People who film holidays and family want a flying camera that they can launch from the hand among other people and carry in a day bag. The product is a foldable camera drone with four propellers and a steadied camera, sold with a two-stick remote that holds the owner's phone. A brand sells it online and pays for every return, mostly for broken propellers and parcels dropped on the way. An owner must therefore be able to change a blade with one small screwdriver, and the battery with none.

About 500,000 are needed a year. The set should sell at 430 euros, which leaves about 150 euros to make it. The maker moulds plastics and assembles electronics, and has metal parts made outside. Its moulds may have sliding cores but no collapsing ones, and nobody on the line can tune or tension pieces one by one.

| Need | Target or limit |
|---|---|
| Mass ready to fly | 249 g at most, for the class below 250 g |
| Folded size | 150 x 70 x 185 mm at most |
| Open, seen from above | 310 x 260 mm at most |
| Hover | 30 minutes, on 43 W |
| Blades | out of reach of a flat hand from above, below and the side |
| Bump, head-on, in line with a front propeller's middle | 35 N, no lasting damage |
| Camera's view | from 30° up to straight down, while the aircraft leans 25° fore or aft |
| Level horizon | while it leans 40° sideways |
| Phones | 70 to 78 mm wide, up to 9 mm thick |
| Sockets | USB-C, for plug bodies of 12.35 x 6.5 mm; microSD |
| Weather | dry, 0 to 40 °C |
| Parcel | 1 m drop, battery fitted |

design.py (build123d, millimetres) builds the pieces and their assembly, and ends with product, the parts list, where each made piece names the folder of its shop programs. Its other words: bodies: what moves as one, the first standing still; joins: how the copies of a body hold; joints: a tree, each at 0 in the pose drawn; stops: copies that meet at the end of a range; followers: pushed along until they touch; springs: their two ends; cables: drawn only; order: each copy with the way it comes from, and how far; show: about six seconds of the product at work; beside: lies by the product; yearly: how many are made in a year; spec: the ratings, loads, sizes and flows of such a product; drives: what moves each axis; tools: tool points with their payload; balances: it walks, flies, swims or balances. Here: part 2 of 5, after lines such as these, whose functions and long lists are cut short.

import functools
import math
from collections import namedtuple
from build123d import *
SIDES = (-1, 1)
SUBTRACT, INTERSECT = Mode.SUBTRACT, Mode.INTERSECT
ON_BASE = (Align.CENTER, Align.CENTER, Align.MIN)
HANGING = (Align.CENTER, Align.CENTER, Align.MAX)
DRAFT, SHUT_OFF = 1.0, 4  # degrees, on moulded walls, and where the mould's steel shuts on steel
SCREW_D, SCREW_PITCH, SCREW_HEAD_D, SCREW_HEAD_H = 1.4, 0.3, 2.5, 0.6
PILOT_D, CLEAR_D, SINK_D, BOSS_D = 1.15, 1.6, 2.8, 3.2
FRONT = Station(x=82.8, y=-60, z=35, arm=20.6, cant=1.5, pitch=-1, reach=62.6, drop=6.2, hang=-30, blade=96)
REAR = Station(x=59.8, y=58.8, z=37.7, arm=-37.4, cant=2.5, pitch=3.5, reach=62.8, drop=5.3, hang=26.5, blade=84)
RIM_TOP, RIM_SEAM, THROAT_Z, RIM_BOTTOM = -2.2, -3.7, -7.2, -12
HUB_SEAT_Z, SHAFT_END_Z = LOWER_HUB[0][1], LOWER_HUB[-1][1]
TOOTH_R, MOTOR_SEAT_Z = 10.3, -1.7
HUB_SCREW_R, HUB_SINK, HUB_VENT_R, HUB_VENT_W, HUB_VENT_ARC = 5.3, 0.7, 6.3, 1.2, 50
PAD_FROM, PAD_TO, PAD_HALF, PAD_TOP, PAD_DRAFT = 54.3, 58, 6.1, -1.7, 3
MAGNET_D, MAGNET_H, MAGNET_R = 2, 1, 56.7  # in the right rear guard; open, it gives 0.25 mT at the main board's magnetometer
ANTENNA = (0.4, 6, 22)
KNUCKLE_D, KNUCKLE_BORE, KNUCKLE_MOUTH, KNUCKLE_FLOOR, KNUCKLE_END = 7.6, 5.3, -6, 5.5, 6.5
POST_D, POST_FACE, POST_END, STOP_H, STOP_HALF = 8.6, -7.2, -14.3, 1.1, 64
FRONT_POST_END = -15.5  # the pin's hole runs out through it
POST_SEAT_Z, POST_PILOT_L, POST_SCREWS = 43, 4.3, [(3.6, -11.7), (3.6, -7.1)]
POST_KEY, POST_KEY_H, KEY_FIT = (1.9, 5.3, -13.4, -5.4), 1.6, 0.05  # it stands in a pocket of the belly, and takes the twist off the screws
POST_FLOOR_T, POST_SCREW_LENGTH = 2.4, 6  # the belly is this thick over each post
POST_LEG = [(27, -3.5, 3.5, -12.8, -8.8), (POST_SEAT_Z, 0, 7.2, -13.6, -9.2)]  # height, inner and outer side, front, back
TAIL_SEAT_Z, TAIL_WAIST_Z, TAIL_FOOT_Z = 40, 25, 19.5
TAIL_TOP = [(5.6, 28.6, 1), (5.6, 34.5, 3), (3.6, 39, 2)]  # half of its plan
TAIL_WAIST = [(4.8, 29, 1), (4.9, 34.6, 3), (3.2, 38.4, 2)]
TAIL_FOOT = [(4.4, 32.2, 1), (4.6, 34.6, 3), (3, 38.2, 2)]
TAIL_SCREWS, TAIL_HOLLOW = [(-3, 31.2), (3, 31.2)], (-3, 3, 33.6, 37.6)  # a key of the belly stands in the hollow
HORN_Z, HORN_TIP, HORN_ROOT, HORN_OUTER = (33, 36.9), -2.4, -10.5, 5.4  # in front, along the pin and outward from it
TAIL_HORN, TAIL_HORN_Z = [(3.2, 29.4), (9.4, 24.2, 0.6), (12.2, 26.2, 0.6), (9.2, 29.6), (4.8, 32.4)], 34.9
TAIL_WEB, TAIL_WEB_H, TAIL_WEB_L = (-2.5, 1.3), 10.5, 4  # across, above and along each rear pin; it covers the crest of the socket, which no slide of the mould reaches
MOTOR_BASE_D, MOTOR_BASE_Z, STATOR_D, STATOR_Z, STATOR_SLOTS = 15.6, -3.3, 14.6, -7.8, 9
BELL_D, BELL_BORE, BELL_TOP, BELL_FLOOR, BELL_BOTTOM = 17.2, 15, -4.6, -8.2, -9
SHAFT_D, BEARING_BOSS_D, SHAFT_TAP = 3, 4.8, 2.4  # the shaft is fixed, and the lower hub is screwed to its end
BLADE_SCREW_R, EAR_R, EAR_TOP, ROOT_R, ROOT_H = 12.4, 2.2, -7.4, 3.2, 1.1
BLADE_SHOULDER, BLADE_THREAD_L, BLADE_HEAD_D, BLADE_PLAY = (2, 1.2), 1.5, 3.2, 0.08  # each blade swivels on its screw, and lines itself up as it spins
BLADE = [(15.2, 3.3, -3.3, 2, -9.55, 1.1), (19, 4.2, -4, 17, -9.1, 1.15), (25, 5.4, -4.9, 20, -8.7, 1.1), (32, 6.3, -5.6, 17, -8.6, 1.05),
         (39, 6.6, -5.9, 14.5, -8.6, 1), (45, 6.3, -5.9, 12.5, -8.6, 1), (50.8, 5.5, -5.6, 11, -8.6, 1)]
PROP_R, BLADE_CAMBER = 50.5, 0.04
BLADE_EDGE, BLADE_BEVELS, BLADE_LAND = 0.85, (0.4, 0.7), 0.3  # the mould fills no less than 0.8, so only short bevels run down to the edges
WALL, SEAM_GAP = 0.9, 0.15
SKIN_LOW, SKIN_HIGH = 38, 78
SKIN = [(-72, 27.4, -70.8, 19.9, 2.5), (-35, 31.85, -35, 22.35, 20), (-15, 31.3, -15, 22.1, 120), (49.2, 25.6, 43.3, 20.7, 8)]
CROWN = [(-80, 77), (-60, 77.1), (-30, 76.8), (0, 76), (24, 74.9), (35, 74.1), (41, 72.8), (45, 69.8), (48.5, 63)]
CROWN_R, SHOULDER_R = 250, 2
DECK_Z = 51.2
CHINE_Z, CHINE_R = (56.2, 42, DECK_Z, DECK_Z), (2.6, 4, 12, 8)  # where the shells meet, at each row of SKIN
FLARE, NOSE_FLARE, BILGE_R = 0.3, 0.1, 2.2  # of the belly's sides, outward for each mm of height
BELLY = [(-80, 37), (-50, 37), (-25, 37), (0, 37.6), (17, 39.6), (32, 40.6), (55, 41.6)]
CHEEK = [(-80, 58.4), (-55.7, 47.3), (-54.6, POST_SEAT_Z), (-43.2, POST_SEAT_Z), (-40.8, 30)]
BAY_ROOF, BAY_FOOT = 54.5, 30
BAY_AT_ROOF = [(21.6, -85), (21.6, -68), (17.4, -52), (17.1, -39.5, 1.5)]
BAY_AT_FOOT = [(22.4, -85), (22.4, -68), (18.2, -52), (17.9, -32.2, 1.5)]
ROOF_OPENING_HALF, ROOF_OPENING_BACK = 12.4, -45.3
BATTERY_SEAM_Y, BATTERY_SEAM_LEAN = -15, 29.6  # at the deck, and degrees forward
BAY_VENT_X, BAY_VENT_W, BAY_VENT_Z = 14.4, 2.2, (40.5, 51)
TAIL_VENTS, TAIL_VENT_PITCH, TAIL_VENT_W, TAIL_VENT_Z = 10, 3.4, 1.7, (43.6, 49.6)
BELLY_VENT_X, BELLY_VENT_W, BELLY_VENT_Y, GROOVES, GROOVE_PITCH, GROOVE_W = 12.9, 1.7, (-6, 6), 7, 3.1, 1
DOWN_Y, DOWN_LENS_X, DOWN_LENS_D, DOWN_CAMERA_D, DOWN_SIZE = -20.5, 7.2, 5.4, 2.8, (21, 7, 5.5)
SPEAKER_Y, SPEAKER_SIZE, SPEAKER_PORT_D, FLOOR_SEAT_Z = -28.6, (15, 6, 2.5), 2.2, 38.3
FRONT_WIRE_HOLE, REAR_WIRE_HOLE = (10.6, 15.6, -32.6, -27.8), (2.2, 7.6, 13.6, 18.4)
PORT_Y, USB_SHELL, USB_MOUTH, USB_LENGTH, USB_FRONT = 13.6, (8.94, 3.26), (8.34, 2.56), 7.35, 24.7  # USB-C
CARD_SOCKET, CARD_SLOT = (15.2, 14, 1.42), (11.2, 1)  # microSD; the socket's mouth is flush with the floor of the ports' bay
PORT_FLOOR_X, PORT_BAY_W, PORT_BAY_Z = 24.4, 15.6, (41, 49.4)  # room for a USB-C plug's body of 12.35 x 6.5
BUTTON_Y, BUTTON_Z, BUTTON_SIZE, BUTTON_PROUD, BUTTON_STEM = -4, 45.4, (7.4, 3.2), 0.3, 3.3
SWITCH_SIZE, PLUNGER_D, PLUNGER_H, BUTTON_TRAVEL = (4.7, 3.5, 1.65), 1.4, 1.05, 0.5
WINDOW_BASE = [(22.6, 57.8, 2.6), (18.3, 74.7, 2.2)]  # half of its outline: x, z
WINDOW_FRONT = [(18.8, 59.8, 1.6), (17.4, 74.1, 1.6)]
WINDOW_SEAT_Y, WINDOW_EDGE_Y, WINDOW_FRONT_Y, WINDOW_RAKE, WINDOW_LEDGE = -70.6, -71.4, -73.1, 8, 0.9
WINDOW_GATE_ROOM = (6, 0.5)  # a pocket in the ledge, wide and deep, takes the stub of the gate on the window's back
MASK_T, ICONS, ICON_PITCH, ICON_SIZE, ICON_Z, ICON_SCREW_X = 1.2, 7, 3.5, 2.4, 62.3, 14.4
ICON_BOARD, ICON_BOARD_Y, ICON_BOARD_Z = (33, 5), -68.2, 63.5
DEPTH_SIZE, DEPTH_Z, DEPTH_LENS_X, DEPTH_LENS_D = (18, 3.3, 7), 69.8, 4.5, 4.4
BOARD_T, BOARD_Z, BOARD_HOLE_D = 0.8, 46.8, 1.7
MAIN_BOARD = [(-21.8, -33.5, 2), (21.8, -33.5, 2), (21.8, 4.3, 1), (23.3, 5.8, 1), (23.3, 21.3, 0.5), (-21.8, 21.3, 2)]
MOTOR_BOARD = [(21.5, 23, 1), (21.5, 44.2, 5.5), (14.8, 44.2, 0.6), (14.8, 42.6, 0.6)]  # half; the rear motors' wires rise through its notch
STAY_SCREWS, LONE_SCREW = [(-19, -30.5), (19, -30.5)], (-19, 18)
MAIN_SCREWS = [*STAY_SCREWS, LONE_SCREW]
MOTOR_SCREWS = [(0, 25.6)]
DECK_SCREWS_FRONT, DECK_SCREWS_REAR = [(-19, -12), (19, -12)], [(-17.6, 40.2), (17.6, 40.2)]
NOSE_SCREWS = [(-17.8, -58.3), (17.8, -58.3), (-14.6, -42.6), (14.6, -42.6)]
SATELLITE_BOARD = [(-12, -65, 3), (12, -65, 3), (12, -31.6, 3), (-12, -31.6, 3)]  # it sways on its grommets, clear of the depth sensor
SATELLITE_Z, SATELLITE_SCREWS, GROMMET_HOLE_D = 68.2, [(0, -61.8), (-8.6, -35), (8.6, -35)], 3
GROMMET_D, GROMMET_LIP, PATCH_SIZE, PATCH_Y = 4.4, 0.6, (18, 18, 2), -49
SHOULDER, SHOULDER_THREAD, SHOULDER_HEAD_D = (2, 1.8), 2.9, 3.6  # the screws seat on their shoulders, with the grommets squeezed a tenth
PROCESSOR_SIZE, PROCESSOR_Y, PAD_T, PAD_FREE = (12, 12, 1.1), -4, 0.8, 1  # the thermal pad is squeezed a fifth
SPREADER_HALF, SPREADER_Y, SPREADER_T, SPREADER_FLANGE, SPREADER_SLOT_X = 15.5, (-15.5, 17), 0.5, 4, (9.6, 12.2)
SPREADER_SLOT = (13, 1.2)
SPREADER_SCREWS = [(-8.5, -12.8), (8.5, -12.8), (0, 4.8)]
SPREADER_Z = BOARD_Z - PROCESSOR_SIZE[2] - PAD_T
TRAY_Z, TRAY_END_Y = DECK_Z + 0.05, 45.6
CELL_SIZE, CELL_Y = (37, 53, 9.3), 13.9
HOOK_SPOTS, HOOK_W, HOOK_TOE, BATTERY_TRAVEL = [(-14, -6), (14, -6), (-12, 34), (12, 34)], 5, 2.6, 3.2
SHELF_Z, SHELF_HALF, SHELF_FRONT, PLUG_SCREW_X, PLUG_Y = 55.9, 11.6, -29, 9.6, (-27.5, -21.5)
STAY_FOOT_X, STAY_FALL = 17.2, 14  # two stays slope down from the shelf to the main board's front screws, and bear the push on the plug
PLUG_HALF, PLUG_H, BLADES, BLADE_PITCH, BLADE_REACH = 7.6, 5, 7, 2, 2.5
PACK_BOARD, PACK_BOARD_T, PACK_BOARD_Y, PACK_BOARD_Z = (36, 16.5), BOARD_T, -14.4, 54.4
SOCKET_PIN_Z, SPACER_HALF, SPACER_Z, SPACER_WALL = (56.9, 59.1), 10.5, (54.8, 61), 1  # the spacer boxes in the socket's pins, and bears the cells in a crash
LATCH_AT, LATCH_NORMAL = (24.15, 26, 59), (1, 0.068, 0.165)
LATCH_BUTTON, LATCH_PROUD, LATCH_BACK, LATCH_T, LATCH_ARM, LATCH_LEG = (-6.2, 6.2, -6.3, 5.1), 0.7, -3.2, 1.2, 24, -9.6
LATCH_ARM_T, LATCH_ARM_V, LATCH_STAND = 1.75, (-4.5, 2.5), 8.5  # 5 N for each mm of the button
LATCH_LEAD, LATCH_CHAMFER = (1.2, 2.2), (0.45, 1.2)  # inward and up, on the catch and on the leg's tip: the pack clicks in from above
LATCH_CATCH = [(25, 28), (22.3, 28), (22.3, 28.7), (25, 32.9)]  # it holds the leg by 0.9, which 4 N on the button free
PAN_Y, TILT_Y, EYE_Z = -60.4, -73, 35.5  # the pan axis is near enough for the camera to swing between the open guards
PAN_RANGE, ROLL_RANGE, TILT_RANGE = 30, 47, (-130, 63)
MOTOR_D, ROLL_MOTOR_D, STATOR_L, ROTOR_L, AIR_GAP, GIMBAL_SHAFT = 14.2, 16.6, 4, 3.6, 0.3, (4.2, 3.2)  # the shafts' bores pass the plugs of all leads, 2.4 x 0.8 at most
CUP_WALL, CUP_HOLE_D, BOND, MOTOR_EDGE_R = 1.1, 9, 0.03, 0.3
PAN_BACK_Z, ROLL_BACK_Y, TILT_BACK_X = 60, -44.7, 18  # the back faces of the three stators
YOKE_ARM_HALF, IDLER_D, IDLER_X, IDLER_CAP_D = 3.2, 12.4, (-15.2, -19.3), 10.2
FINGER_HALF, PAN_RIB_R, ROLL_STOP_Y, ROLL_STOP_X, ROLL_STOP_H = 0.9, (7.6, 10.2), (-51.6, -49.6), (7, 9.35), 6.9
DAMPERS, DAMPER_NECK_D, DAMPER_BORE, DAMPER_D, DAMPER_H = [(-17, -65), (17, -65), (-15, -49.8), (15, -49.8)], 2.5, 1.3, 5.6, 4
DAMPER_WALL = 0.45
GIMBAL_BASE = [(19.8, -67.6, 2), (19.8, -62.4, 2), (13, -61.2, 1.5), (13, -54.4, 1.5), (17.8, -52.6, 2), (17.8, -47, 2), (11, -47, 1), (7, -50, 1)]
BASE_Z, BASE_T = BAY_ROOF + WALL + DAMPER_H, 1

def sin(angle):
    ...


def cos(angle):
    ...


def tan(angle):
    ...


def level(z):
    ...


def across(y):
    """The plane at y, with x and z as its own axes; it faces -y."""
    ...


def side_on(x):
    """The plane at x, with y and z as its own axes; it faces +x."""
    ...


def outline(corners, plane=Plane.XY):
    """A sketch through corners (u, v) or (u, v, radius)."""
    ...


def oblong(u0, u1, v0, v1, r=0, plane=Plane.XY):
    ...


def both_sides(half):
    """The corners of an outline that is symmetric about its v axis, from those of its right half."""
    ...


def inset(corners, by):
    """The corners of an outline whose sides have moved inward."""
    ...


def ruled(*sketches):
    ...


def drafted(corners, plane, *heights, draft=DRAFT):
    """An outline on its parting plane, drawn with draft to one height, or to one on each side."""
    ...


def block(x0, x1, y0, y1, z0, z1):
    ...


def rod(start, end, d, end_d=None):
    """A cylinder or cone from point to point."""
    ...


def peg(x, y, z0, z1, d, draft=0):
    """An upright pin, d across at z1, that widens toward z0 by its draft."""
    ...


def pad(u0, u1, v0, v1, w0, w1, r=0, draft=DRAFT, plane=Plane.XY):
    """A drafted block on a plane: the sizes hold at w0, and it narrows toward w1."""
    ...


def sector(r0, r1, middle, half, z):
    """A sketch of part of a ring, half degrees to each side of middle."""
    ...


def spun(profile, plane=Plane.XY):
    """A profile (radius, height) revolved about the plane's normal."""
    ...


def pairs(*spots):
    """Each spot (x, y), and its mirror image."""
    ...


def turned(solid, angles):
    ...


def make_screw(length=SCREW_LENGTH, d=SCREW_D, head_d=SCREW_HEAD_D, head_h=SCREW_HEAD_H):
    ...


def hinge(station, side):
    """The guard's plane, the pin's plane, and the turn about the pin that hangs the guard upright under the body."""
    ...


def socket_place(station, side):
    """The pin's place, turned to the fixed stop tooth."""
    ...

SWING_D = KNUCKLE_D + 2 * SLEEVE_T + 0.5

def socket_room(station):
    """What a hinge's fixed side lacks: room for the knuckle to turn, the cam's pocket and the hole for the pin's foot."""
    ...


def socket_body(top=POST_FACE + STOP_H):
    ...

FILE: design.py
def beyond_pad(station, side):
    """All that lies on the guard's side of its pad's outer face."""
    return pad(PAD_TO + 0.02, 30, -20, 20, RIM_SEAM, RIM_SEAM + 12, draft=PAD_DRAFT).fuse(block(PAD_TO + 0.02, 30, -20, 20, RIM_SEAM, RIM_BOTTOM)).moved(hinge(station, side).guard.location)


def post_plane():
    """Level, under the right front hinge: x points outward, y back along the pin."""
    pin = hinge(FRONT, 1).pin
    return Plane((pin.origin.X, pin.origin.Y, 0), pin.x_dir, (0, 0, 1))


def post_screws(side):
    spots = [post_plane().from_local_coords(Vector(spot)) for spot in POST_SCREWS]
    return [(side * p.X, p.Y) for p in spots]


def post_section(z, inner, outer, front, back):
    """Thickest along its middle, where the mould parts."""
    middle, lean = (inner + outer) / 2, 0.15
    return outline([(inner, front + lean, 1.2), (middle, front), (outer, front + lean, 1.2), (outer, back - lean, 1.2), (middle, back), (inner, back - lean, 1.2)], post_plane().offset(z))


def leg_middle(z):
    (z0, *low), (z1, *high) = (row[:3] for row in POST_LEG)
    return (sum(low) + (sum(high) - sum(low)) * (min(z, z1) - z0) / (z1 - z0)) / 2


POST_TOP_Z = POST_SEAT_Z + POST_KEY_H


def key_section(z, grow=0):
    """Through the post's key, or through the rib that runs down from it to the horn."""
    inner, outer, front, back = POST_KEY
    half = (outer - inner) / 2 + grow
    return post_section(z, leg_middle(z) - half, leg_middle(z) + half, (front if z >= POST_SEAT_Z else HORN_ROOT - 1) - grow, back + grow)


def key_pocket(side):
    pocket = ruled(key_section(POST_SEAT_Z, KEY_FIT + 0.03), key_section(POST_TOP_Z, KEY_FIT))
    return pocket if side > 0 else pocket.mirror(Plane.YZ)


def horn_section(z):
    """Its tip lies on the middle of the leg, where the mould parts."""
    middle = leg_middle(z)
    return outline([(middle - 2.4, HORN_ROOT), (middle + 2.8, HORN_ROOT), (HORN_OUTER, HORN_ROOT + 2), (HORN_OUTER, HORN_TIP - 0.2), (middle, HORN_TIP)], post_plane().offset(z))


def make_hinge_post_right(drilled=True):
    with BuildPart() as post:
        loft([horn_section(z) for z in HORN_Z], ruled=True)
        add(beyond_pad(FRONT, 1), mode=SUBTRACT)
        add(spun([(0, FRONT_POST_END), (POST_D / 2, FRONT_POST_END, 1), (POST_D / 2, POST_FACE + STOP_H), (0, POST_FACE + STOP_H)], hinge(FRONT, 1).pin))
        loft([post_section(*row) for row in POST_LEG], ruled=True)
        loft([key_section(z) for z in (HORN_Z[1] - 0.2, POST_SEAT_Z, POST_TOP_Z)], ruled=True)
        add(socket_room(FRONT).moved(socket_place(FRONT, 1)), mode=SUBTRACT)
        if drilled:
            add([peg(x, y, POST_TOP_Z + 1, POST_TOP_Z - POST_PILOT_L, PILOT_D) for x, y in post_screws(1)], mode=SUBTRACT)
    return post.part


def make_hinge_post_left(drilled=True):
    with BuildPart() as post:
        add(make_hinge_post_right(drilled))
        mirror(about=Plane.YZ, mode=Mode.REPLACE)
    return post.part


def make_tail_post():
    """Carries both rear hinges. The aircraft stands on its front feet and its rear guards, so this only meets the floor in a hard landing."""
    with BuildPart() as post:
        for side in SIDES:
            add(drafted([(side * x, *rest) for x, *rest in TAIL_HORN], level(TAIL_SEAT_Z), TAIL_HORN_Z - TAIL_SEAT_Z).cut(beyond_pad(REAR, side), peg(0, 0, KNUCKLE_MOUTH - 0.3, KNUCKLE_END, SWING_D).moved(hinge(REAR, side).pin.location)))
        loft([outline(both_sides(half), level(z)) for half, z in ((TAIL_TOP, TAIL_SEAT_Z), (TAIL_WAIST, TAIL_WAIST_Z), (TAIL_FOOT, TAIL_FOOT_Z))], ruled=True)
        add([block(*TAIL_WEB, 0, side * TAIL_WEB_H, POST_FACE - TAIL_WEB_L, POST_FACE).moved(hinge(REAR, side).pin.location) for side in SIDES])
        for side in SIDES:
            add(socket_body(POST_FACE).moved(socket_place(REAR, side)), mode=SUBTRACT)
        add(pad(*TAIL_HOLLOW, TAIL_SEAT_Z + 1, TAIL_WAIST_Z + 4.5, 1.2, 1.5), mode=SUBTRACT)
        add(pad(-2.4, 2.4, 34.6, 37.1, TAIL_WAIST_Z + 5, TAIL_FOOT_Z + 1.6, 0.6, 1), mode=SUBTRACT)
        add(pad(-1, 1, 30, 32.6, TAIL_SEAT_Z + 1, TAIL_WAIST_Z + 6.5, 0.6, 1), mode=SUBTRACT)
        add([peg(x, y, TAIL_SEAT_Z + 1, TAIL_SEAT_Z - POST_PILOT_L, PILOT_D) for x, y in TAIL_SCREWS], mode=SUBTRACT)
    return post.part


def make_antenna():
    with BuildPart() as strip:
        Box(*ANTENNA, align=(Align.MAX, Align.CENTER, Align.MAX))
    return strip.part


def make_magnet():
    with BuildPart() as magnet:
        Cylinder(MAGNET_D / 2, MAGNET_H, align=ON_BASE)
    return magnet.part


# ---------------------------------------------------------------- rotors

def make_motor_base():
    with BuildPart() as base:
        add([peg(0, 0, MOTOR_SEAT_Z, MOTOR_BASE_Z, MOTOR_BASE_D), peg(0, 0, -0.5, STATOR_Z, BEARING_BOSS_D)])
        add([peg(0, 0, STATOR_Z, SHAFT_END_Z, SHAFT_D), peg(0, 0, BELL_BOTTOM - 0.02, BELL_BOTTOM - 0.4, SHAFT_D + 1)])
        add(peg(0, 0, SHAFT_END_Z, SHAFT_END_Z + SHAFT_TAP, SCREW_D), mode=SUBTRACT)
        for angle in (0, 120, 240):
            extrude(sector(HUB_VENT_R - 1, HUB_VENT_R + 0.9, angle, 32, 0), -4, mode=SUBTRACT)
        with PolarLocations(HUB_SCREW_R, 3, 60):
            Hole(SCREW_D / 2)
    return base.part


def make_motor_windings():
    with BuildPart() as stator:
        add(peg(0, 0, MOTOR_BASE_Z - 0.6, STATOR_Z + 0.4, BEARING_BOSS_D + 3.4))
        coil = oblong(-1.35, 1.35, STATOR_Z, MOTOR_BASE_Z - 0.05, 1.1, side_on(3.75))
        add(turned(Solid.extrude(coil, (STATOR_D / 2 - 3.85, 0, 0)), range(0, 360, 360 // STATOR_SLOTS)))
        Hole(BEARING_BOSS_D / 2, 20)
    return stator.part


def make_motor_bell():
    with BuildPart() as bell:
        add(peg(0, 0, BELL_TOP, BELL_BOTTOM, BELL_D))
        with BuildSketch(level(BELL_BOTTOM)):
            SlotCenterToCenter(2 * BLADE_SCREW_R, 2 * EAR_R)
        extrude(amount=EAR_TOP - BELL_BOTTOM)
        add(peg(0, 0, 0, BELL_FLOOR, BELL_BORE), mode=SUBTRACT)
        for angle in range(30, 390, 60):
            extrude(sector(3.6, 6.8, angle, 20, 0), -12, mode=SUBTRACT)
        add(peg(0, 0, STATOR_Z - 0.02, BELL_BOTTOM, BEARING_BOSS_D))
        Hole((SHAFT_D + 0.04) / 2, 20)
        with Locations((BLADE_SCREW_R, 0), (-BLADE_SCREW_R, 0)):
            Hole(SCREW_D / 2)
    return bell.part


def blade_line(row, way=0):
    """Leading edge, middle and trailing edge of the blade's camber line, or the ends and middle of its upper (1) or lower (-1) face, behind the bevels."""
    r, lead, trail, pitch, z, thickness = row
    edge, crown = way * BLADE_EDGE / 2, way * thickness / 2
    camber = BLADE_CAMBER * (lead - trail) * min(1, pitch / 10)
    middle, half = (lead + trail) / 2, (lead - trail) / 2
    nose, tail = (half - abs(way) * bevel for bevel in BLADE_BEVELS)
    return [Vector(r, middle + y, z + y * tan(pitch) + camber * (1 - (y / half) ** 2) + off) for y, off in ((nose, edge), (0, crown), (-tail, edge))]


def blade_section(row):
    upper, lower, (nose, _, tail) = (blade_line(row, way) for way in (1, -1, 0))
    land = Vector(0, 0, BLADE_LAND / 2)
    ends = [(upper[2], tail + land, tail - land, lower[2]), (lower[0], nose - land, nose + land, upper[0])]
    return Face(Wire([Edge.make_three_point_arc(*upper), Edge.make_three_point_arc(*lower[::-1]), *(Edge.make_line(a, b) for end in ends for a, b in zip(end, end[1:]))]))


def make_blade_ccw():
    """Turns anticlockwise, seen from above."""
    with BuildPart() as blade:
        loft([blade_section(row) for row in BLADE])
        extrude(outline([(0, -12), (PROP_R - 0.9, -12), (PROP_R - 0.9, -7), (PROP_R, 0, 50), (PROP_R - 0.9, 7), (PROP_R - 0.9, 12), (0, 12)]), -20, mode=INTERSECT)
        extrude(outline([(BLADE_SCREW_R - ROOT_R, -ROOT_R, ROOT_R), (BLADE[0][0] + 0.4, -ROOT_R), (BLADE[0][0] + 0.4, ROOT_R), (BLADE_SCREW_R - ROOT_R, ROOT_R, ROOT_R)], level(BELL_BOTTOM)), -ROOT_H)
        with Locations((BLADE_SCREW_R, 0)):
            Hole((BLADE_SHOULDER[0] + BLADE_PLAY) / 2)
    return blade.part


def make_blade_cw():
    with BuildPart() as blade:
        add(make_blade_ccw())
        mirror(about=Plane.XZ, mode=Mode.REPLACE)
    return blade.part


# ---------------------------------------------------------------- body

def moved_in(points, by):
    """A side profile (y, z), moved square to itself; upward for a positive distance."""
    ways = [Vector(b[0] - a[0], b[1] - a[1]).normalized() for a, b in zip([points[0], *points], [*points[1:], points[-1]])]
    return [(y - way.Y * by, z + way.X * by) for (y, z), way in zip(points, ways)]


def under_curve(points, z, x):
    """A sketch between a smooth side profile and the height z."""
    line = [Vector(x, y, h) for y, h in points]
    ends = [line[-1], Vector(x, line[-1].Y, z), Vector(x, line[0].Y, z), line[0]]
    return Face(Wire([Edge.make_spline(line), *(Edge.make_line(a, b) for a, b in zip(ends, ends[1:]))]))


def skin_at(row, z):
    """y and half width of a row of the upper skin at a height."""
    share = (z - SKIN_LOW) / (SKIN_HIGH - SKIN_LOW)
    return row[0] + share * (row[2] - row[0]), row[1] + share * (row[3] - row[1])


CHINE = [(*skin_at(row, z), z) for row, z in zip(SKIN, CHINE_Z)]


def upper_plan(z, wall=0):
    return inset(both_sides([(*skin_at(row, z)[::-1], row[4]) for row in SKIN]), wall * 1.03)


def lower_plan(z, wall=0):
    rakes = (-NOSE_FLARE, 0, 0, FLARE)
    return inset(both_sides([(x + (z - at) * FLARE, y + (z - at) * rake, r) for (y, x, at), rake, r in zip(CHINE, rakes, CHINE_R)]), wall * 1.05)


@functools.cache
def upper_skin(wall=0):
    """Nose and battery as one body, or the room a wall inside it."""
    roll = Axis((0, 0, CROWN[1][1] - CROWN_R), (0, 1, 0))
    with BuildPart() as skin:
        loft([outline(upper_plan(z, wall), level(z)) for z in (SKIN_LOW + wall, SKIN_HIGH)], ruled=True)
        revolve(under_curve(moved_in(CROWN, -wall), 30, 0).rotate(roll, -10), roll, 20, mode=INTERSECT)
        fillet(skin.faces().sort_by(Axis.Z)[-1].edges(), SHOULDER_R - wall * 0.9)
    return skin.part.solid()


@functools.cache
def lower_skin(wall=0):
    with BuildPart() as skin:
        loft([outline(lower_plan(z, wall), level(z)) for z in (35, 60 + wall)], ruled=True)
        extrude(under_curve(moved_in(BELLY, wall), 70, -50), 100, dir=(1, 0, 0), mode=INTERSECT)
        fillet(skin.faces().sort_by(Axis.Z)[0].edges(), BILGE_R - wall)
    return skin.part.solid()


def below_chine():
    line = [(y, z) for y, _, z in CHINE]
    (y0, z0), (y1, z1) = line[:2]
    ahead = (y0 - 4, z0 - 4 * (z1 - z0) / (y1 - y0))
    return Solid.extrude(outline([(-120, ahead[1]), ahead, *line[1:3], (120, DECK_Z), (120, 0), (-120, 0)], side_on(-80)), (160, 0, 0))


def seam_y(z):
    return BATTERY_SEAM_Y - (z - DECK_Z) * tan(BATTERY_SEAM_LEAN)


def ahead_of_seam(by=0):
    """All that lies in front of the battery's slanted seam, moved back by so much."""
    return Solid.extrude(outline([(seam_y(20) + by, 20), (seam_y(110) + by, 110), (-130, 110), (-130, 20)], side_on(-90)), (180, 0, 0))


def camera_bay(wall=0):
    """The room under the nose, and under the cheeks."""
    bay = ruled(outline(inset(both_sides(BAY_AT_FOOT), -wall * 1.04), level(BAY_FOOT + wall)), outline(inset(both_sides(BAY_AT_ROOF), -wall * 1.04), level(BAY_ROOF + wall)))
    cheeks = Solid.extrude(outline(inset([*CHEEK, (CHEEK[0][0], CHEEK[-1][1])], -wall), side_on(-45)), (90, 0, 0))
    return [bay, cheeks]


def button_plane(side):
    """On the belly's side, at the middle of a button; z points outward."""
    (y0, x0, _), (y1, x1, _) = CHINE[2:]
    taper = (x1 - x0) / (y1 - y0)
    x = x0 + taper * (BUTTON_Y - y0) + (BUTTON_Z - DECK_Z) * FLARE
    return Plane((side * x, BUTTON_Y, BUTTON_Z), (side * taper, 1, 0), (side, -taper, -FLARE))


def stadium(size, grow, plane):
    return oblong(-size[0] / 2 - grow, size[0] / 2 + grow, -size[1] / 2 - grow, size[1] / 2 + grow, size[1] / 2 + grow, plane)


USB_Z = BOARD_Z - USB_SHELL[1] / 2
CARD_Z = BOARD_Z + BOARD_T + CARD_SOCKET[2] / 2


def port_holes():
    """The bay, and the holes of both sockets in its floor; they run together where the wall between them would be too thin to fill."""
    inside = PORT_FLOOR_X - 2.1
    usb = stadium(USB_SHELL, 0.1, Plane((inside, PORT_Y, USB_Z), (0, 1, 0), (1, 0, 0)))
    card = oblong(-CARD_SOCKET[1] / 2 - 0.1, CARD_SOCKET[1] / 2 + 0.1, -CARD_SOCKET[2] / 2 - 0.08, CARD_SOCKET[2] / 2 + 0.12, 0, Plane((inside + 0.8, PORT_Y, CARD_Z), (0, 1, 0), (1, 0, 0)))
    bay = oblong(PORT_Y - PORT_BAY_W / 2, PORT_Y + PORT_BAY_W / 2, *PORT_BAY_Z, 0.6, side_on(PORT_FLOOR_X))
    between = oblong(PORT_Y - USB_MOUTH[0] / 2, PORT_Y + USB_MOUTH[0] / 2, USB_Z, CARD_Z, 0, side_on(inside + 0.8))
    return [Solid.extrude(face, (40, 0, 0)) for face in (usb, card, between, bay)]

def button_hole(side):
    plane = button_plane(side)
    middle = plane.from_local_coords((0, 0, -WALL / 2))
    return Solid.extrude(stadium(BUTTON_SIZE, 0.25, Plane(middle - Vector(side * 1.5, 0, 0), (0, 1, 0), (1, 0, 0))), (side * 40, 0, 0))


def belly_recesses():
    """Shallow shapes in the belly's outside: grooves between the vents, and the speaker's recess."""
    grooves = [pad(x - GROOVE_W / 2, x + GROOVE_W / 2, *BELLY_VENT_Y, 36, 38.2, 0.4) for x in ((k - GROOVES // 2) * GROOVE_PITCH for k in range(GROOVES))]
    return [*grooves, drafted(both_sides([(6.4, -35), (5.2, -25.4, 1)]), level(36), 1.4, draft=3)]


def tail_vents():
    return [block(x - TAIL_VENT_W / 2, x + TAIL_VENT_W / 2, 43.2, 55, *TAIL_VENT_Z) for x in ((k - (TAIL_VENTS - 1) / 2) * TAIL_VENT_PITCH for k in range(TAIL_VENTS))]


def bay_vents():
    return [block(side * BAY_VENT_X - BAY_VENT_W / 2, side * BAY_VENT_X + BAY_VENT_W / 2, -90, -33.6, *BAY_VENT_Z) for side in SIDES]


def belly_openings():
    cuts = bay_vents() + [pad(side * BELLY_VENT_X - BELLY_VENT_W / 2, side * BELLY_VENT_X + BELLY_VENT_W / 2, *BELLY_VENT_Y, 36, 41, 0.6, 0) for side in SIDES]
    cuts += [block(x - GROOVE_W / 2 + 0.05, x + GROOVE_W / 2 - 0.05, -2.6, 2.6, 36, 41) for x in (k * GROOVE_PITCH for k in (-1, 0, 1))]
    cuts += [peg(x, DOWN_Y, 36, 41, d + 0.2) for x, d in ((-DOWN_LENS_X, DOWN_LENS_D), (0, DOWN_CAMERA_D), (DOWN_LENS_X, DOWN_LENS_D))]
    cuts += [pad(side * x0, side * x1, y0, y1, 36, 42, 1.4, 0) for x0, x1, y0, y1 in (FRONT_WIRE_HOLE, REAR_WIRE_HOLE) for side in SIDES]
    cuts += [peg(0, SPEAKER_Y, 36, 41, SPEAKER_PORT_D), pad(-ROOF_OPENING_HALF, ROOF_OPENING_HALF, -90, ROOF_OPENING_BACK, BAY_ROOF - 1, 62, 4, 0)]
    cuts += [peg(x, y, BAY_ROOF - 1, 58, CLEAR_D) for x, y in NOSE_SCREWS] + [peg(x, y, BAY_ROOF - 1, 58, DAMPER_NECK_D) for x, y in DAMPERS]
    cuts += [peg(x, y, POST_SEAT_Z - 1, POST_TOP_Z + POST_FLOOR_T + 0.5, CLEAR_D) for side in SIDES for x, y in post_screws(side)]
    return cuts + [peg(x, y, TAIL_SEAT_Z - 1, 44, CLEAR_D) for x, y in TAIL_SCREWS]


BOARD_POSTS = MAIN_SCREWS + MOTOR_SCREWS + DECK_SCREWS_FRONT + DECK_SCREWS_REAR
TAIL_FLOOR_Z = TAIL_SEAT_Z + POST_FLOOR_T


def make_belly_shell():
    """The tub that carries hinges, boards and gimbal; in front it arches over the camera."""
    with BuildPart() as inside:
        add([peg(x, y, 36, BOARD_Z, BOSS_D, DRAFT) for x, y in BOARD_POSTS] + [peg(x, y, 36, SPREADER_Z - SPREADER_T, BOSS_D, DRAFT) for x, y in SPREADER_SCREWS])
        add([pad(-11, 11, -34, -16.5, 36, FLOOR_SEAT_Z, 1), pad(-10.6, 10.6, -7, 7, 36, 39.1, 1), pad(-7.5, 7.5, 26.8, 41, 39, TAIL_FLOOR_Z, 3)])
        add(pad(PORT_FLOOR_X - WALL - 0.02, 30, PORT_Y - PORT_BAY_W / 2 - WALL, PORT_Y + PORT_BAY_W / 2 + WALL, 44, DECK_Z - WALL - 0.05, 0.5, 0.5))
        for side in SIDES:
            add(pad(side * 18, side * 30, CHEEK[2][0], CHEEK[3][0], POST_SEAT_Z, POST_SEAT_Z + WALL + 0.4))
            seat = ruled(key_section(POST_SEAT_Z, 1.35), key_section(POST_TOP_Z + POST_FLOOR_T, 1.25))
            add(seat if side > 0 else seat.mirror(Plane.YZ))
            loft([outline([(side * (x + back), y) for x, y in LATCH_CATCH], level(z)) for back, z in ((0, 36), (0, DECK_Z - 0.1 - LATCH_LEAD[1]), (LATCH_LEAD[0], DECK_Z - 0.1))], ruled=True)
    with BuildPart() as room:
        add(lower_skin(WALL))
        add([*camera_bay(WALL), *inside.part.solids()], mode=SUBTRACT)
    with BuildPart() as shell:
        add(lower_skin())
        add(below_chine().fuse(upper_skin(WALL + 0.15)), mode=INTERSECT)
        add(drafted(both_sides(TAIL_TOP), level(TAIL_SEAT_Z), 1.2, draft=-10))
        add([*room.part.solids(), *camera_bay()], mode=SUBTRACT)
        x0, x1, y0, y1 = TAIL_HOLLOW
        add(pad(x0 + 0.08, x1 - 0.08, y0 + 0.08, y1 - 0.08, TAIL_SEAT_Z + 0.1, TAIL_SEAT_Z - POST_KEY_H, 1.15, 1.5))
        add([*belly_recesses(), *map(key_pocket, SIDES), pad(x0 + 1, x1 - 1, y0 + 1, y1 - 1, TAIL_FLOOR_Z + 1, TAIL_SEAT_Z - POST_KEY_H + WALL, 0.5)], mode=SUBTRACT)
        add([*belly_openings(), *tail_vents(), *port_holes(), *map(button_hole, SIDES)], mode=SUBTRACT)
        add([peg(x, y, BOARD_Z + 1, BOARD_Z - 4.2, PILOT_D) for x, y in BOARD_POSTS] + [peg(x, y, SPREADER_Z, SPREADER_Z - 5, PILOT_D) for x, y in SPREADER_SCREWS], mode=SUBTRACT)
    return shell.part


def window_outline(y, by=0):
    return outline(inset(both_sides(WINDOW_BASE), by), across(y))


def window_opening():
    rebate = Solid.extrude(window_outline(WINDOW_SEAT_Y, -0.05), (0, -40, 0))
    (wide, deep), sill = WINDOW_GATE_ROOM, WINDOW_BASE[0][1] - 0.05
    gate_room = block(-wide / 2, wide / 2, WINDOW_SEAT_Y - 1, WINDOW_SEAT_Y + deep, sill, sill + 2 * WINDOW_LEDGE)
    return rebate.fuse(gate_room, Solid.extrude(window_outline(WINDOW_SEAT_Y + 1.7, WINDOW_LEDGE), (0, -3, 0)))


GROMMET_H = BOARD_T + 2 * GROMMET_LIP
SATELLITE_SEAT_Z = SATELLITE_Z + BOARD_T + GROMMET_LIP


def make_nose_shell():
    ledge = BAY_ROOF + WALL
    with BuildPart() as room:
        add(upper_skin(WALL))
        add([peg(x, y, 78, ledge, BOSS_D, 0.6) for x, y in NOSE_SCREWS] + [peg(x, y, 78, SATELLITE_SEAT_Z, BOSS_D, DRAFT) for x, y in SATELLITE_SCREWS], mode=SUBTRACT)
        add([pad(x, math.copysign(32, x), y - 0.6, y + 0.6, 78, 62, draft=0.5) for x, y in NOSE_SCREWS], mode=SUBTRACT)
        extrude(outline([(-75, 50), (WINDOW_SEAT_Y + 1.3, 50), (WINDOW_SEAT_Y + 1, 78), (-75, 78)], side_on(0)), 30, both=True, mode=SUBTRACT)
    with BuildPart() as shell:
        add(upper_skin())
        add(ahead_of_seam(-SEAM_GAP), mode=INTERSECT)
        add([*room.part.solids(), below_chine(), window_opening()], mode=SUBTRACT)
        add([peg(x, y, ledge - 1, ledge + 4.2, PILOT_D) for x, y in NOSE_SCREWS] + [peg(x, y, SATELLITE_SEAT_Z - 1, SATELLITE_SEAT_Z + 3.5, PILOT_D) for x, y in SATELLITE_SCREWS], mode=SUBTRACT)
    return shell.part


def window_face(by=0):
    middle = (WINDOW_FRONT[0][1] + WINDOW_FRONT[1][1]) / 2
    plane = Plane((0, WINDOW_FRONT_Y + by, middle), (1, 0, 0), (0, -cos(WINDOW_RAKE), sin(WINDOW_RAKE)))
    return outline(inset(both_sides([(x, z - middle, r) for x, z, r in WINDOW_FRONT]), by * 1.6), plane)


def make_window():
    with BuildPart() as window:
        loft([window_outline(WINDOW_SEAT_Y), window_outline(WINDOW_EDGE_Y, 0.02), window_face()], ruled=True)
        loft([window_outline(WINDOW_SEAT_Y + 0.1, 1.9), window_face(1.05)], ruled=True, mode=SUBTRACT)
    return window.part


def make_light_mask():
    """Keeps the icons' light and the depth sensor's beam apart, and carries both."""
    back = WINDOW_SEAT_Y + MASK_T
    with BuildPart() as mask:
        extrude(window_outline(back, WINDOW_LEDGE + 0.15), MASK_T)
        split(bisect_by=level(WINDOW_BASE[0][1] + WINDOW_LEDGE + 0.5))  # room for its gate
        for side in SIDES:
            add(rod((side * ICON_SCREW_X, WINDOW_SEAT_Y - 0.9, ICON_BOARD_Z), (side * ICON_SCREW_X, ICON_BOARD_Y, ICON_BOARD_Z), BOSS_D))
            add(rod((side * ICON_SCREW_X, WINDOW_SEAT_Y - 1, ICON_BOARD_Z), (side * ICON_SCREW_X, ICON_BOARD_Y + 1, ICON_BOARD_Z), PILOT_D), mode=SUBTRACT)
        with BuildSketch(across(back + 0.1)):
            with Locations((0, ICON_Z)), GridLocations(ICON_PITCH, 0, ICONS, 1):
                RectangleRounded(ICON_SIZE, ICON_SIZE, 0.5)
            with Locations(*pairs((DEPTH_LENS_X, DEPTH_Z))):
                Circle(DEPTH_LENS_D / 2 + 0.1)
        extrude(amount=2, mode=SUBTRACT)
    return mask.part


def make_depth_sensor():
    w, deep, h = DEPTH_SIZE
    back = WINDOW_SEAT_Y + MASK_T
    with BuildPart() as sensor:
        extrude(oblong(-w / 2, w / 2, DEPTH_Z - h / 2, DEPTH_Z + h / 2, 1, across(back)), -deep)
        add([rod((x, back, z), (x, WINDOW_SEAT_Y, z), DEPTH_LENS_D) for x, z in pairs((DEPTH_LENS_X, DEPTH_Z))])
    return sensor.part


def make_down_sensor():
    w, deep, h = DOWN_SIZE
    with BuildPart() as sensor:
        extrude(oblong(-w / 2, w / 2, DOWN_Y - deep / 2, DOWN_Y + deep / 2, 1.5, level(FLOOR_SEAT_Z)), h)
        for x, d in ((-DOWN_LENS_X, DOWN_LENS_D), (0, DOWN_CAMERA_D), (DOWN_LENS_X, DOWN_LENS_D)):
            add(spun([(0, 37.3), (d / 2, 37.5, 0.5), (d / 2, FLOOR_SEAT_Z), (0, FLOOR_SEAT_Z)], Plane((x, DOWN_Y, 0))))
    return sensor.part


def make_slab(size, r=0):
    with BuildPart() as slab:
        extrude(oblong(-size[0] / 2, size[0] / 2, -size[1] / 2, size[1] / 2, r), size[2])
    return slab.part


def make_speaker():
    return make_slab(SPEAKER_SIZE, 1)


def make_processor():
    return make_slab(PROCESSOR_SIZE)


def make_thermal_pad():
    return make_slab((*PROCESSOR_SIZE[:2], PAD_FREE), 0.5)


def make_patch_antenna():
    return make_slab(PATCH_SIZE, 2)


def make_side_switch():
    return make_slab(SWITCH_SIZE)


def make_plunger():
    """The silicone tip of a tactile switch; the button rests a little into it."""
    with BuildPart() as plunger:
        Cylinder(PLUNGER_D / 2, PLUNGER_H, align=ON_BASE)
    return plunger.part


def make_cell():
    return make_slab(CELL_SIZE, 1.5)


def make_usb_socket():
    """Its mouth is at the origin and opens toward +z."""
    with BuildPart() as socket:
        extrude(stadium(USB_SHELL, 0, Plane.XY), -USB_LENGTH)
        extrude(stadium(USB_MOUTH, 0, Plane.XY), -6.2, mode=SUBTRACT)
        add(block(-3.35, 3.35, -0.35, 0.35, -6.3, -1.7))
    return socket.part


def make_card_socket():
    """It stands on the origin, at the middle of its mouth, which opens toward +x."""
    length, width, height = CARD_SOCKET
    with BuildPart() as socket:
        Box(length, width, height, align=(Align.MAX, Align.CENTER, Align.MIN))
        add(block(1 - length, 0, -CARD_SLOT[0] / 2, CARD_SLOT[0] / 2, height - 0.15 - CARD_SLOT[1], height - 0.15), mode=SUBTRACT)
    return socket.part


def make_side_button():
    with BuildPart() as button:
        extrude(stadium(BUTTON_SIZE, 0, level(-WALL - 0.05)), WALL + 0.05 + BUTTON_PROUD)
        fillet(button.edges().group_by(Axis.Z)[-1], 0.3)
        extrude(stadium(BUTTON_SIZE, 0.7, level(-WALL - 0.05)), -0.9)
        add(peg(0, 0, -WALL - 0.5, -BUTTON_STEM, 1.5, DRAFT))
    return button.part


def make_board(corners, holes, hole_d=BOARD_HOLE_D, thickness=BOARD_T):
    with BuildPart() as board:
        extrude(outline(corners), thickness)
        if holes:
            with Locations(*holes):
                Hole(hole_d / 2)
    return board.part


def rectangle(size, r=1):
    return [(-size[0] / 2, -size[1] / 2, r), (size[0] / 2, -size[1] / 2, r), (size[0] / 2, size[1] / 2, r), (-size[0] / 2, size[1] / 2, r)]


ICON_HOLES = pairs((ICON_SCREW_X, 0))


def make_main_board():
    return make_board(MAIN_BOARD, MAIN_SCREWS + DECK_SCREWS_FRONT)


def make_motor_board():
    return make_board(both_sides(MOTOR_BOARD), MOTOR_SCREWS + DECK_SCREWS_REAR)


def make_satellite_board():
    return make_board(SATELLITE_BOARD, SATELLITE_SCREWS, GROMMET_HOLE_D)


def make_icon_board():
    return make_board(rectangle(ICON_BOARD), ICON_HOLES)


def make_pack_board():
    return make_board(rectangle(PACK_BOARD), [], thickness=PACK_BOARD_T)


def make_grommet():
    with BuildPart() as grommet:
        neck, top = GROMMET_HOLE_D / 2, GROMMET_H
        revolve(outline([(SHOULDER[0] / 2, 0), (GROMMET_D / 2, 0), (GROMMET_D / 2, GROMMET_LIP), (neck, GROMMET_LIP), (neck, top - GROMMET_LIP), (GROMMET_D / 2, top - GROMMET_LIP), (GROMMET_D / 2, top), (SHOULDER[0] / 2, top)], Plane.XZ), Axis.Z)
    return grommet.part


def make_shoulder_screw(shoulder=SHOULDER, thread_length=SHOULDER_THREAD, head_d=SHOULDER_HEAD_D):
    with BuildPart() as screw:
        add(make_screw(shoulder[1] + thread_length, head_d=head_d))
        Cylinder(shoulder[0] / 2, shoulder[1], align=HANGING)
    return screw.part


def make_heat_spreader():
    """Its flanges hang in the air that passes between the belly's vents."""
    t, half, (y0, y1) = SPREADER_T, SPREADER_HALF, SPREADER_Y
    with BuildPart() as spreader:
        extrude(outline(both_sides([(half, 0, 2 * t), (half, -SPREADER_FLANGE), (half - t, -SPREADER_FLANGE), (half - t, -t, t)]), across(y1)), y1 - y0)
        with BuildSketch():
            with Locations(*SPREADER_SCREWS):
                Circle(CLEAR_D / 2)
            with Locations(*pairs(*((x, PROCESSOR_Y) for x in SPREADER_SLOT_X))):
                SlotOverall(*SPREADER_SLOT, rotation=90)
        extrude(amount=-t, mode=SUBTRACT)
    return spreader.part


def latch_notches(z0, z1):
    return [pad(side * 20.2, side * 30, 22.6, 33.4, z0, z1, 0.8, 0) for side in SIDES]


DECK_SCREWS = DECK_SCREWS_FRONT + DECK_SCREWS_REAR + STAY_SCREWS
DECK_SINK_Z, DECK_BOSS_TOP, PLUG_BOSS_Z = BOARD_Z + BOARD_T + 0.9, DECK_Z - 0.1, SHELF_Z - 4
PLUG_SCREWS = pairs((PLUG_SCREW_X, sum(PLUG_Y) / 2))


def deck_shelf(by=0):
    """The side profile of the deck's upper face, or of a face so far below it."""
    front = [(seam_y(DECK_Z) - 0.2, DECK_Z), (seam_y(SHELF_Z) - 0.2, SHELF_Z), (SHELF_FRONT, SHELF_Z)]
    return [(front[0][0] - by * tan(45 - BATTERY_SEAM_LEAN / 2), DECK_Z - by), (front[1][0] - by * tan(45 - BATTERY_SEAM_LEAN / 2), SHELF_Z - by), (SHELF_FRONT, SHELF_Z - by)]


def over_stays():
    """All that lies above the stays' sloping tops, on each side of the shelf."""
    slope = [(SHELF_HALF, 90), (SHELF_HALF, SHELF_Z - WALL / 2), (STAY_FOOT_X, DECK_BOSS_TOP), (90, DECK_BOSS_TOP), (90, 90)]
    return [Solid.extrude(outline([(side * x, z) for x, z in slope], across(0)), (0, -100, 0)) for side in SIDES]


def shelf_stay(start, end):
    """From the boss of a plug's screw to the foot on the board; its underside falls by STAY_FALL degrees, above the board's parts."""
    way, half = Vector(end) - Vector(start), WALL / 2 + 0.05
    plane = Plane(Vector(start), way, (0, 0, 1))
    underside = Plane((*start, PLUG_BOSS_Z), z_dir=plane.x_dir * sin(STAY_FALL) + plane.z_dir * cos(STAY_FALL))
    return pad(PILOT_D, way.length, -half, half, SHELF_Z - WALL / 2, DECK_SINK_Z, draft=0.6, plane=plane).split(underside).cut(*over_stays())


def make_deck():
    """The floor of the battery's bay, with a stayed shelf for its plug."""
    with BuildPart() as deck:
        extrude(outline(lower_plan(DECK_Z - WALL, WALL + 0.1), level(DECK_Z)), -WALL)
        add([block(-40, 40, -90, BATTERY_SEAM_Y - 0.2, 40, 60), *latch_notches(40, 60)], mode=SUBTRACT)
        add(block(-40, 40, TRAY_END_Y, 60, 40, 60), mode=SUBTRACT)  # room for its gate
        extrude(outline([(-13, DECK_Z), *deck_shelf(), *deck_shelf(WALL)[::-1], (-13, DECK_Z - WALL)], side_on(0)), SHELF_HALF, both=True)
        add([shelf_stay(start, end) for start, end in zip(PLUG_SCREWS, STAY_SCREWS)])
        add([peg(x, y, DECK_BOSS_TOP, BOARD_Z + BOARD_T, SINK_D + 1.7, DRAFT) for x, y in DECK_SCREWS] + [peg(x, y, SHELF_Z - 0.1, PLUG_BOSS_Z, BOSS_D, DRAFT) for x, y in PLUG_SCREWS])
        add([cut for x, y in DECK_SCREWS for cut in (peg(x, y, DECK_Z + 1, DECK_SINK_Z, SINK_D), peg(x, y, DECK_Z, BOARD_Z, CLEAR_D))], mode=SUBTRACT)
        add([peg(x, y, SHELF_Z + 1, SHELF_Z - 5, PILOT_D) for x, y in PLUG_SCREWS], mode=SUBTRACT)
        add([pad(x - HOOK_W / 2 - 0.15, x + HOOK_W / 2 + 0.15, y - 0.05, y + BATTERY_TRAVEL + 1.3, 45, 55, 0.3, 0) for x, y in HOOK_SPOTS], mode=SUBTRACT)
        with BuildSketch(level(DECK_Z)):
            with Locations((0, 16)), GridLocations(13.2, 15, 3, 2):
                RectangleRounded(11.4, 13, 2)
            with Locations((0, -5.5), (0, 38)):
                RectangleRounded(14, 11, 2)
            with Locations(*pairs((21.4, -3.5))):
                RectangleRounded(4.4, 8, 1.5)
        extrude(amount=-WALL, mode=SUBTRACT)
    return deck.part


# ---------------------------------------------------------------- battery

def latch_plane(side=1):
    x, y, z = LATCH_AT
    normal = Vector(side * LATCH_NORMAL[0], *LATCH_NORMAL[1:]).normalized()
    return Plane((side * x, y, z), Vector(0, 0, 1).cross(normal), normal)


def button_notches():
    u0, u1, _, v1 = LATCH_BUTTON
    return [pad(LATCH_AT[1] + u0 - 0.5, LATCH_AT[1] + u1 + 0.5, 40, LATCH_AT[2] + v1 + 0.6, side * 21.5, side * 30, 2.2, 0, Plane.YZ) for side in SIDES]


def make_battery_cover():
    with BuildPart() as cover:
        add(upper_skin())
        add([upper_skin(WALL), ahead_of_seam(), block(-40, 40, -50, 60, 30, DECK_Z + SEAM_GAP)], mode=SUBTRACT)
        add(button_notches(), mode=SUBTRACT)
    return cover.part


def socket_window():
    return block(-PLUG_HALF - 0.8, PLUG_HALF + 0.8, seam_y(SHELF_Z + PLUG_H + 0.7), seam_y(SHELF_Z) + WALL / cos(BATTERY_SEAM_LEAN) + 0.1, TRAY_Z + 2, 70)


def toe_windows():
    return [block(x - HOOK_W / 2 - 0.1, x + HOOK_W / 2 + 0.1, y - HOOK_TOE - 0.2, y, DECK_Z - WALL - 0.05, TRAY_Z + 2) for x, y in HOOK_SPOTS]


def make_battery_tray():
    floor = TRAY_Z + WALL
    with BuildPart() as tray:
        add(upper_skin(WALL + 0.03))
        add([ahead_of_seam(), block(-40, 40, -50, 60, 30, TRAY_Z)], mode=SUBTRACT)
        add(block(-40, 40, -50, 60, floor, 90).cut(ahead_of_seam(WALL / cos(BATTERY_SEAM_LEAN))), mode=SUBTRACT)
        add([socket_window(), *toe_windows(), *latch_notches(40, floor + 1)], mode=SUBTRACT)
        add(block(-40, 40, TRAY_END_Y, 60, 40, 60), mode=SUBTRACT)  # room for its gate, and a vent for the cells
        toe = DECK_Z - WALL - 0.05
        for x, y in HOOK_SPOTS:
            extrude(outline([(y, floor), (y, toe), (y - HOOK_TOE + 0.6, toe), (y - HOOK_TOE, toe - 0.3), (y - HOOK_TOE, toe - WALL), (y + 1, toe - WALL), (y + 1, floor)], side_on(x)), HOOK_W / 2, both=True)
        for side in SIDES:
            root = LATCH_AT[1] - LATCH_ARM
            stand = pad(side * 20.4, side * 24.2, root, root + LATCH_STAND, floor - 0.1, LATCH_AT[2] + LATCH_ARM_V[1] + 0.4, 0.4)
            add(stand.split(latch_plane(side).offset(LATCH_BACK), Keep.BOTTOM))
            add(pad(side * 16, side * 19.6, seam_y(57.5) + 0.5, PACK_BOARD_Y + 1, floor - 0.1, 57.5).cut(ahead_of_seam(0.4)))
        add(block(-PACK_BOARD[0] / 2 - 0.1, PACK_BOARD[0] / 2 + 0.1, PACK_BOARD_Y - PACK_BOARD_T, PACK_BOARD_Y + 2, PACK_BOARD_Z, 60), mode=SUBTRACT)
    return tray.part


def make_cell_spacer():
    back = CELL_Y - CELL_SIZE[1] / 2
    with BuildPart() as spacer:
        extrude(oblong(-SPACER_HALF, SPACER_HALF, *SPACER_Z, 1, across(back)), back - PACK_BOARD_Y)
        add(pad(SPACER_WALL - SPACER_HALF, SPACER_HALF - SPACER_WALL, SPACER_Z[0] + SPACER_WALL, SPACER_Z[1] - SPACER_WALL, -PACK_BOARD_Y, SPACER_WALL - back, 0.3, plane=Plane.XZ), mode=SUBTRACT)
    return spacer.part


def make_battery_latch_right():
    """A button on a springy arm; the leg below it stands in front of a catch in the belly."""
    (u0, u1, v0, v1), (low, high), face = LATCH_BUTTON, LATCH_ARM_V, LATCH_BACK + LATCH_T
    with BuildPart() as latch:
        extrude(outline([(-LATCH_ARM, low, 0.5), (u0 - 2, low, 1), (u0, v0), (-2, v0), (-2, LATCH_LEG, 0.5), (2, LATCH_LEG, 0.5), (2, v0), (u1, v0, 1.8), (u1, v1, 1.8), (u0, v1, 1.8), (u0, high, 0.6), (-LATCH_ARM, high, 0.5)], level(LATCH_BACK)), LATCH_T)
        add(pad(-LATCH_ARM, u0 + 1, low, high, face, LATCH_BACK + LATCH_ARM_T, 0.5, 3))
        extrude(outline([(LATCH_LEG, face), (LATCH_LEG, face - LATCH_CHAMFER[0]), (LATCH_LEG + LATCH_CHAMFER[1], face)], side_on(0)), 3, both=True, mode=SUBTRACT)
        add(pad(u0, u1, v0, v1, face, LATCH_PROUD - 0.3, 1.8, 2))
        add([pad(u - 0.6, u + 0.6, v0 + 2.4, v1 - 1.6, LATCH_PROUD - 0.5, LATCH_PROUD, 0.5, 5) for u in (-4, -2, 0, 2, 4)])
        add(pad(u0 + 1, u1 - 1, v0 + 1, v1 - 1, LATCH_BACK - 0.1, LATCH_PROUD - 0.3 - WALL, 1, 2), mode=SUBTRACT)
        # The top of its back slopes away from the cells, so that it can go in 1.3
        extrude(outline([(high + 0.1, LATCH_BACK), (v1, LATCH_BACK + 0.9), (v1 + 1, LATCH_BACK + 0.9), (v1 + 1, LATCH_BACK)], side_on(0)), u1 + 1, both=True, mode=SUBTRACT)
    return latch.part


def make_battery_latch_left():
    with BuildPart() as latch:
        add(make_battery_latch_right())
        mirror(about=Plane.YZ, mode=Mode.REPLACE)
    return latch.part


def contact_blades(grow=0):
    return [block(x - 0.2 - grow, x + 0.2 + grow, PLUG_Y[1] - 1, PLUG_Y[1] + BLADE_REACH + grow, SHELF_Z + 1.2 - grow, SHELF_Z + PLUG_H - 0.8 + grow) for x in ((k - (BLADES - 1) / 2) * BLADE_PITCH for k in range(BLADES))]


def make_battery_plug():
    with BuildPart() as plug:
        add([block(-PLUG_HALF, PLUG_HALF, *PLUG_Y, SHELF_Z, SHELF_Z + PLUG_H), pad(-PLUG_SCREW_X - 2, PLUG_SCREW_X + 2, PLUG_Y[0] + 1, PLUG_Y[1] - 1, SHELF_Z, SHELF_Z + 1, 1.5, 0), *contact_blades()])
        with Locations(*PLUG_SCREWS):
            Hole(CLEAR_D / 2)
    return plug.part


def make_battery_socket():
    with BuildPart() as socket:
        add(block(-PLUG_HALF - 0.5, PLUG_HALF + 0.5, PLUG_Y[1] + 0.1, PACK_BOARD_Y - PACK_BOARD_T, SHELF_Z + 0.3, SHELF_Z + PLUG_H + 0.3))
        add(contact_blades(0.01), mode=SUBTRACT)
    return socket.part


# ---------------------------------------------------------------- gimbal

# Each motor's plane lies on the back of its stator, and faces its rotor
PAN_PLANE = Plane((0, PAN_Y, PAN_BACK_Z), (1, 0, 0), (0, 0, -1))
ROLL_PLANE = Plane((0, ROLL_BACK_Y, EYE_Z), (0, 0, 1), (0, -1, 0))
TILT_PLANE = Plane((TILT_BACK_X, TILT_Y, EYE_Z), (0, 1, 0), (-1, 0, 0))
IDLER_PLANE = Plane((IDLER_X[0], TILT_Y, EYE_Z), (0, 1, 0), (-1, 0, 0))
ROTOR_FROM, MOTOR_L = STATOR_L + AIR_GAP, STATOR_L + AIR_GAP + ROTOR_L


def make_gimbal_stator(d):
    with BuildPart() as stator:
        revolve(outline([(GIMBAL_SHAFT[0] / 2 + 0.02, 0), (d / 2, 0, MOTOR_EDGE_R), (d / 2, STATOR_L), (GIMBAL_SHAFT[0] / 2 + 0.02, STATOR_L)], Plane.XZ), Axis.Z)
    return stator.part


def make_gimbal_rotor(d):
    outer, bore = (v / 2 for v in GIMBAL_SHAFT)
    with BuildPart() as rotor:
        revolve(outline([(bore, 0.3), (outer, 0.3), (outer, STATOR_L + 0.02), (outer + 0.6, STATOR_L + 0.02), (outer + 0.6, ROTOR_FROM), (d / 2, ROTOR_FROM), (d / 2, MOTOR_L, MOTOR_EDGE_R), (bore, MOTOR_L)], Plane.XZ), Axis.Z)
    return rotor.part


def cup(d, mouth, floor, plane):
    """The outside of a cup that a motor's half is bonded into; its back is a flat cone."""
    r, way = d / 2 + CUP_WALL + BOND, math.copysign(1, floor - mouth)
    return spun([(0, mouth), (r - CUP_WALL, mouth), (r, mouth + way * 0.15), (r, floor + way * (CUP_WALL - 0.1), 0.7), (0, floor + way * (CUP_WALL + 0.45))], plane)


def cup_room(d, mouth, floor, plane, hole_d=CUP_HOLE_D, corner=0):
    r, way = d / 2 + BOND, math.copysign(1, floor - mouth)
    return spun([(0, mouth - way * 0.1), (r + 0.25, mouth - way * 0.1), (r + 0.04, mouth + way * 0.3), (r, floor, corner), (hole_d / 2, floor), (hole_d / 2 - 0.1, floor + way * 1.7), (0, floor + way * 1.7)], plane)


def pan_rib(side):
    """Under the plate, on the cup; one of its faces lies on the pan arm's finger at the end of the range."""
    rib = pad(side * FINGER_HALF, side * (FINGER_HALF + BASE_T), *PAN_RIB_R, BASE_Z + 0.1, PAN_BACK_Z - STATOR_L + 0.5, draft=0.6)
    return rib.rotate(Axis.Z, -side * PAN_RANGE).moved(Pos(0, PAN_Y))

def make_gimbal_base():
    """A plate on four dampers; the pan motor's cup blends into both of its faces."""
    plan = outline([*both_sides(GIMBAL_BASE), (-13, GIMBAL_BASE[0][1], 1), (-11, -65.8, 1), (11, -65.8, 1), (13, GIMBAL_BASE[0][1], 1)], level(BASE_Z))
    r, root, mouth, top, back = MOTOR_D / 2 + BASE_T, BASE_T / 2, PAN_BACK_Z - STATOR_L, BASE_Z + BASE_T, PAN_BACK_Z + BASE_T
    wide = r + (BASE_Z - mouth) * tan(DRAFT)
    with BuildPart() as base:
        add(spun([(0, mouth), (r, mouth), (wide, BASE_Z, root), (30, BASE_Z), (30, top), (r, top, root), (r - 0.01, back), (0, back)], Plane((0, PAN_Y, 0))))
        add(Solid.extrude(plan.moved(Pos(0, 0, -5)), (0, 0, 10)).fuse(peg(0, PAN_Y, BASE_Z - 5, BASE_Z + 5, 2 * wide + 0.02)), mode=INTERSECT)
        add([pan_rib(side) for side in SIDES])
        add(block(-10, 10, -80, -66, PAN_BACK_Z - 0.05, 70), mode=SUBTRACT)  # room to sway under the icon board
        add([cup_room(MOTOR_D, STATOR_L, 0, PAN_PLANE, corner=MOTOR_EDGE_R), *(peg(x, y, BASE_Z - 1, BASE_Z + 2, DAMPER_NECK_D) for x, y in DAMPERS)], mode=SUBTRACT)
    return base.part


def make_damper():
    """A thin hollow ball between two necks, of 30 Shore A; it stands on the origin."""
    bore, neck, knob, top, r = DAMPER_BORE / 2, DAMPER_NECK_D / 2, 1.85, DAMPER_H + BASE_T, DAMPER_D / 2
    with BuildPart() as damper:
        with BuildSketch(Plane.XZ):
            with BuildLine():
                Polyline((bore, DAMPER_WALL), (bore, -WALL - 1), (neck, -WALL - 1), (knob, -WALL - 0.4), (knob, -WALL), (neck, -WALL), (neck, 0), (knob, 0))
                ThreePointArc((knob, 0), (r, DAMPER_H / 2), (knob, DAMPER_H))
                Polyline((knob, DAMPER_H), (neck, DAMPER_H), (neck, top), (knob, top), (knob, top + 0.4), (neck, top + 1), (bore, top + 1), (bore, DAMPER_H - DAMPER_WALL), (knob - 0.2, DAMPER_H - DAMPER_WALL))
                ThreePointArc((knob - 0.2, DAMPER_H - DAMPER_WALL), (r - DAMPER_WALL, DAMPER_H / 2), (knob - 0.2, DAMPER_WALL))
                Line((knob - 0.2, DAMPER_WALL), (bore, DAMPER_WALL))
            make_face()
        revolve(axis=Axis.Z)
    return damper.part
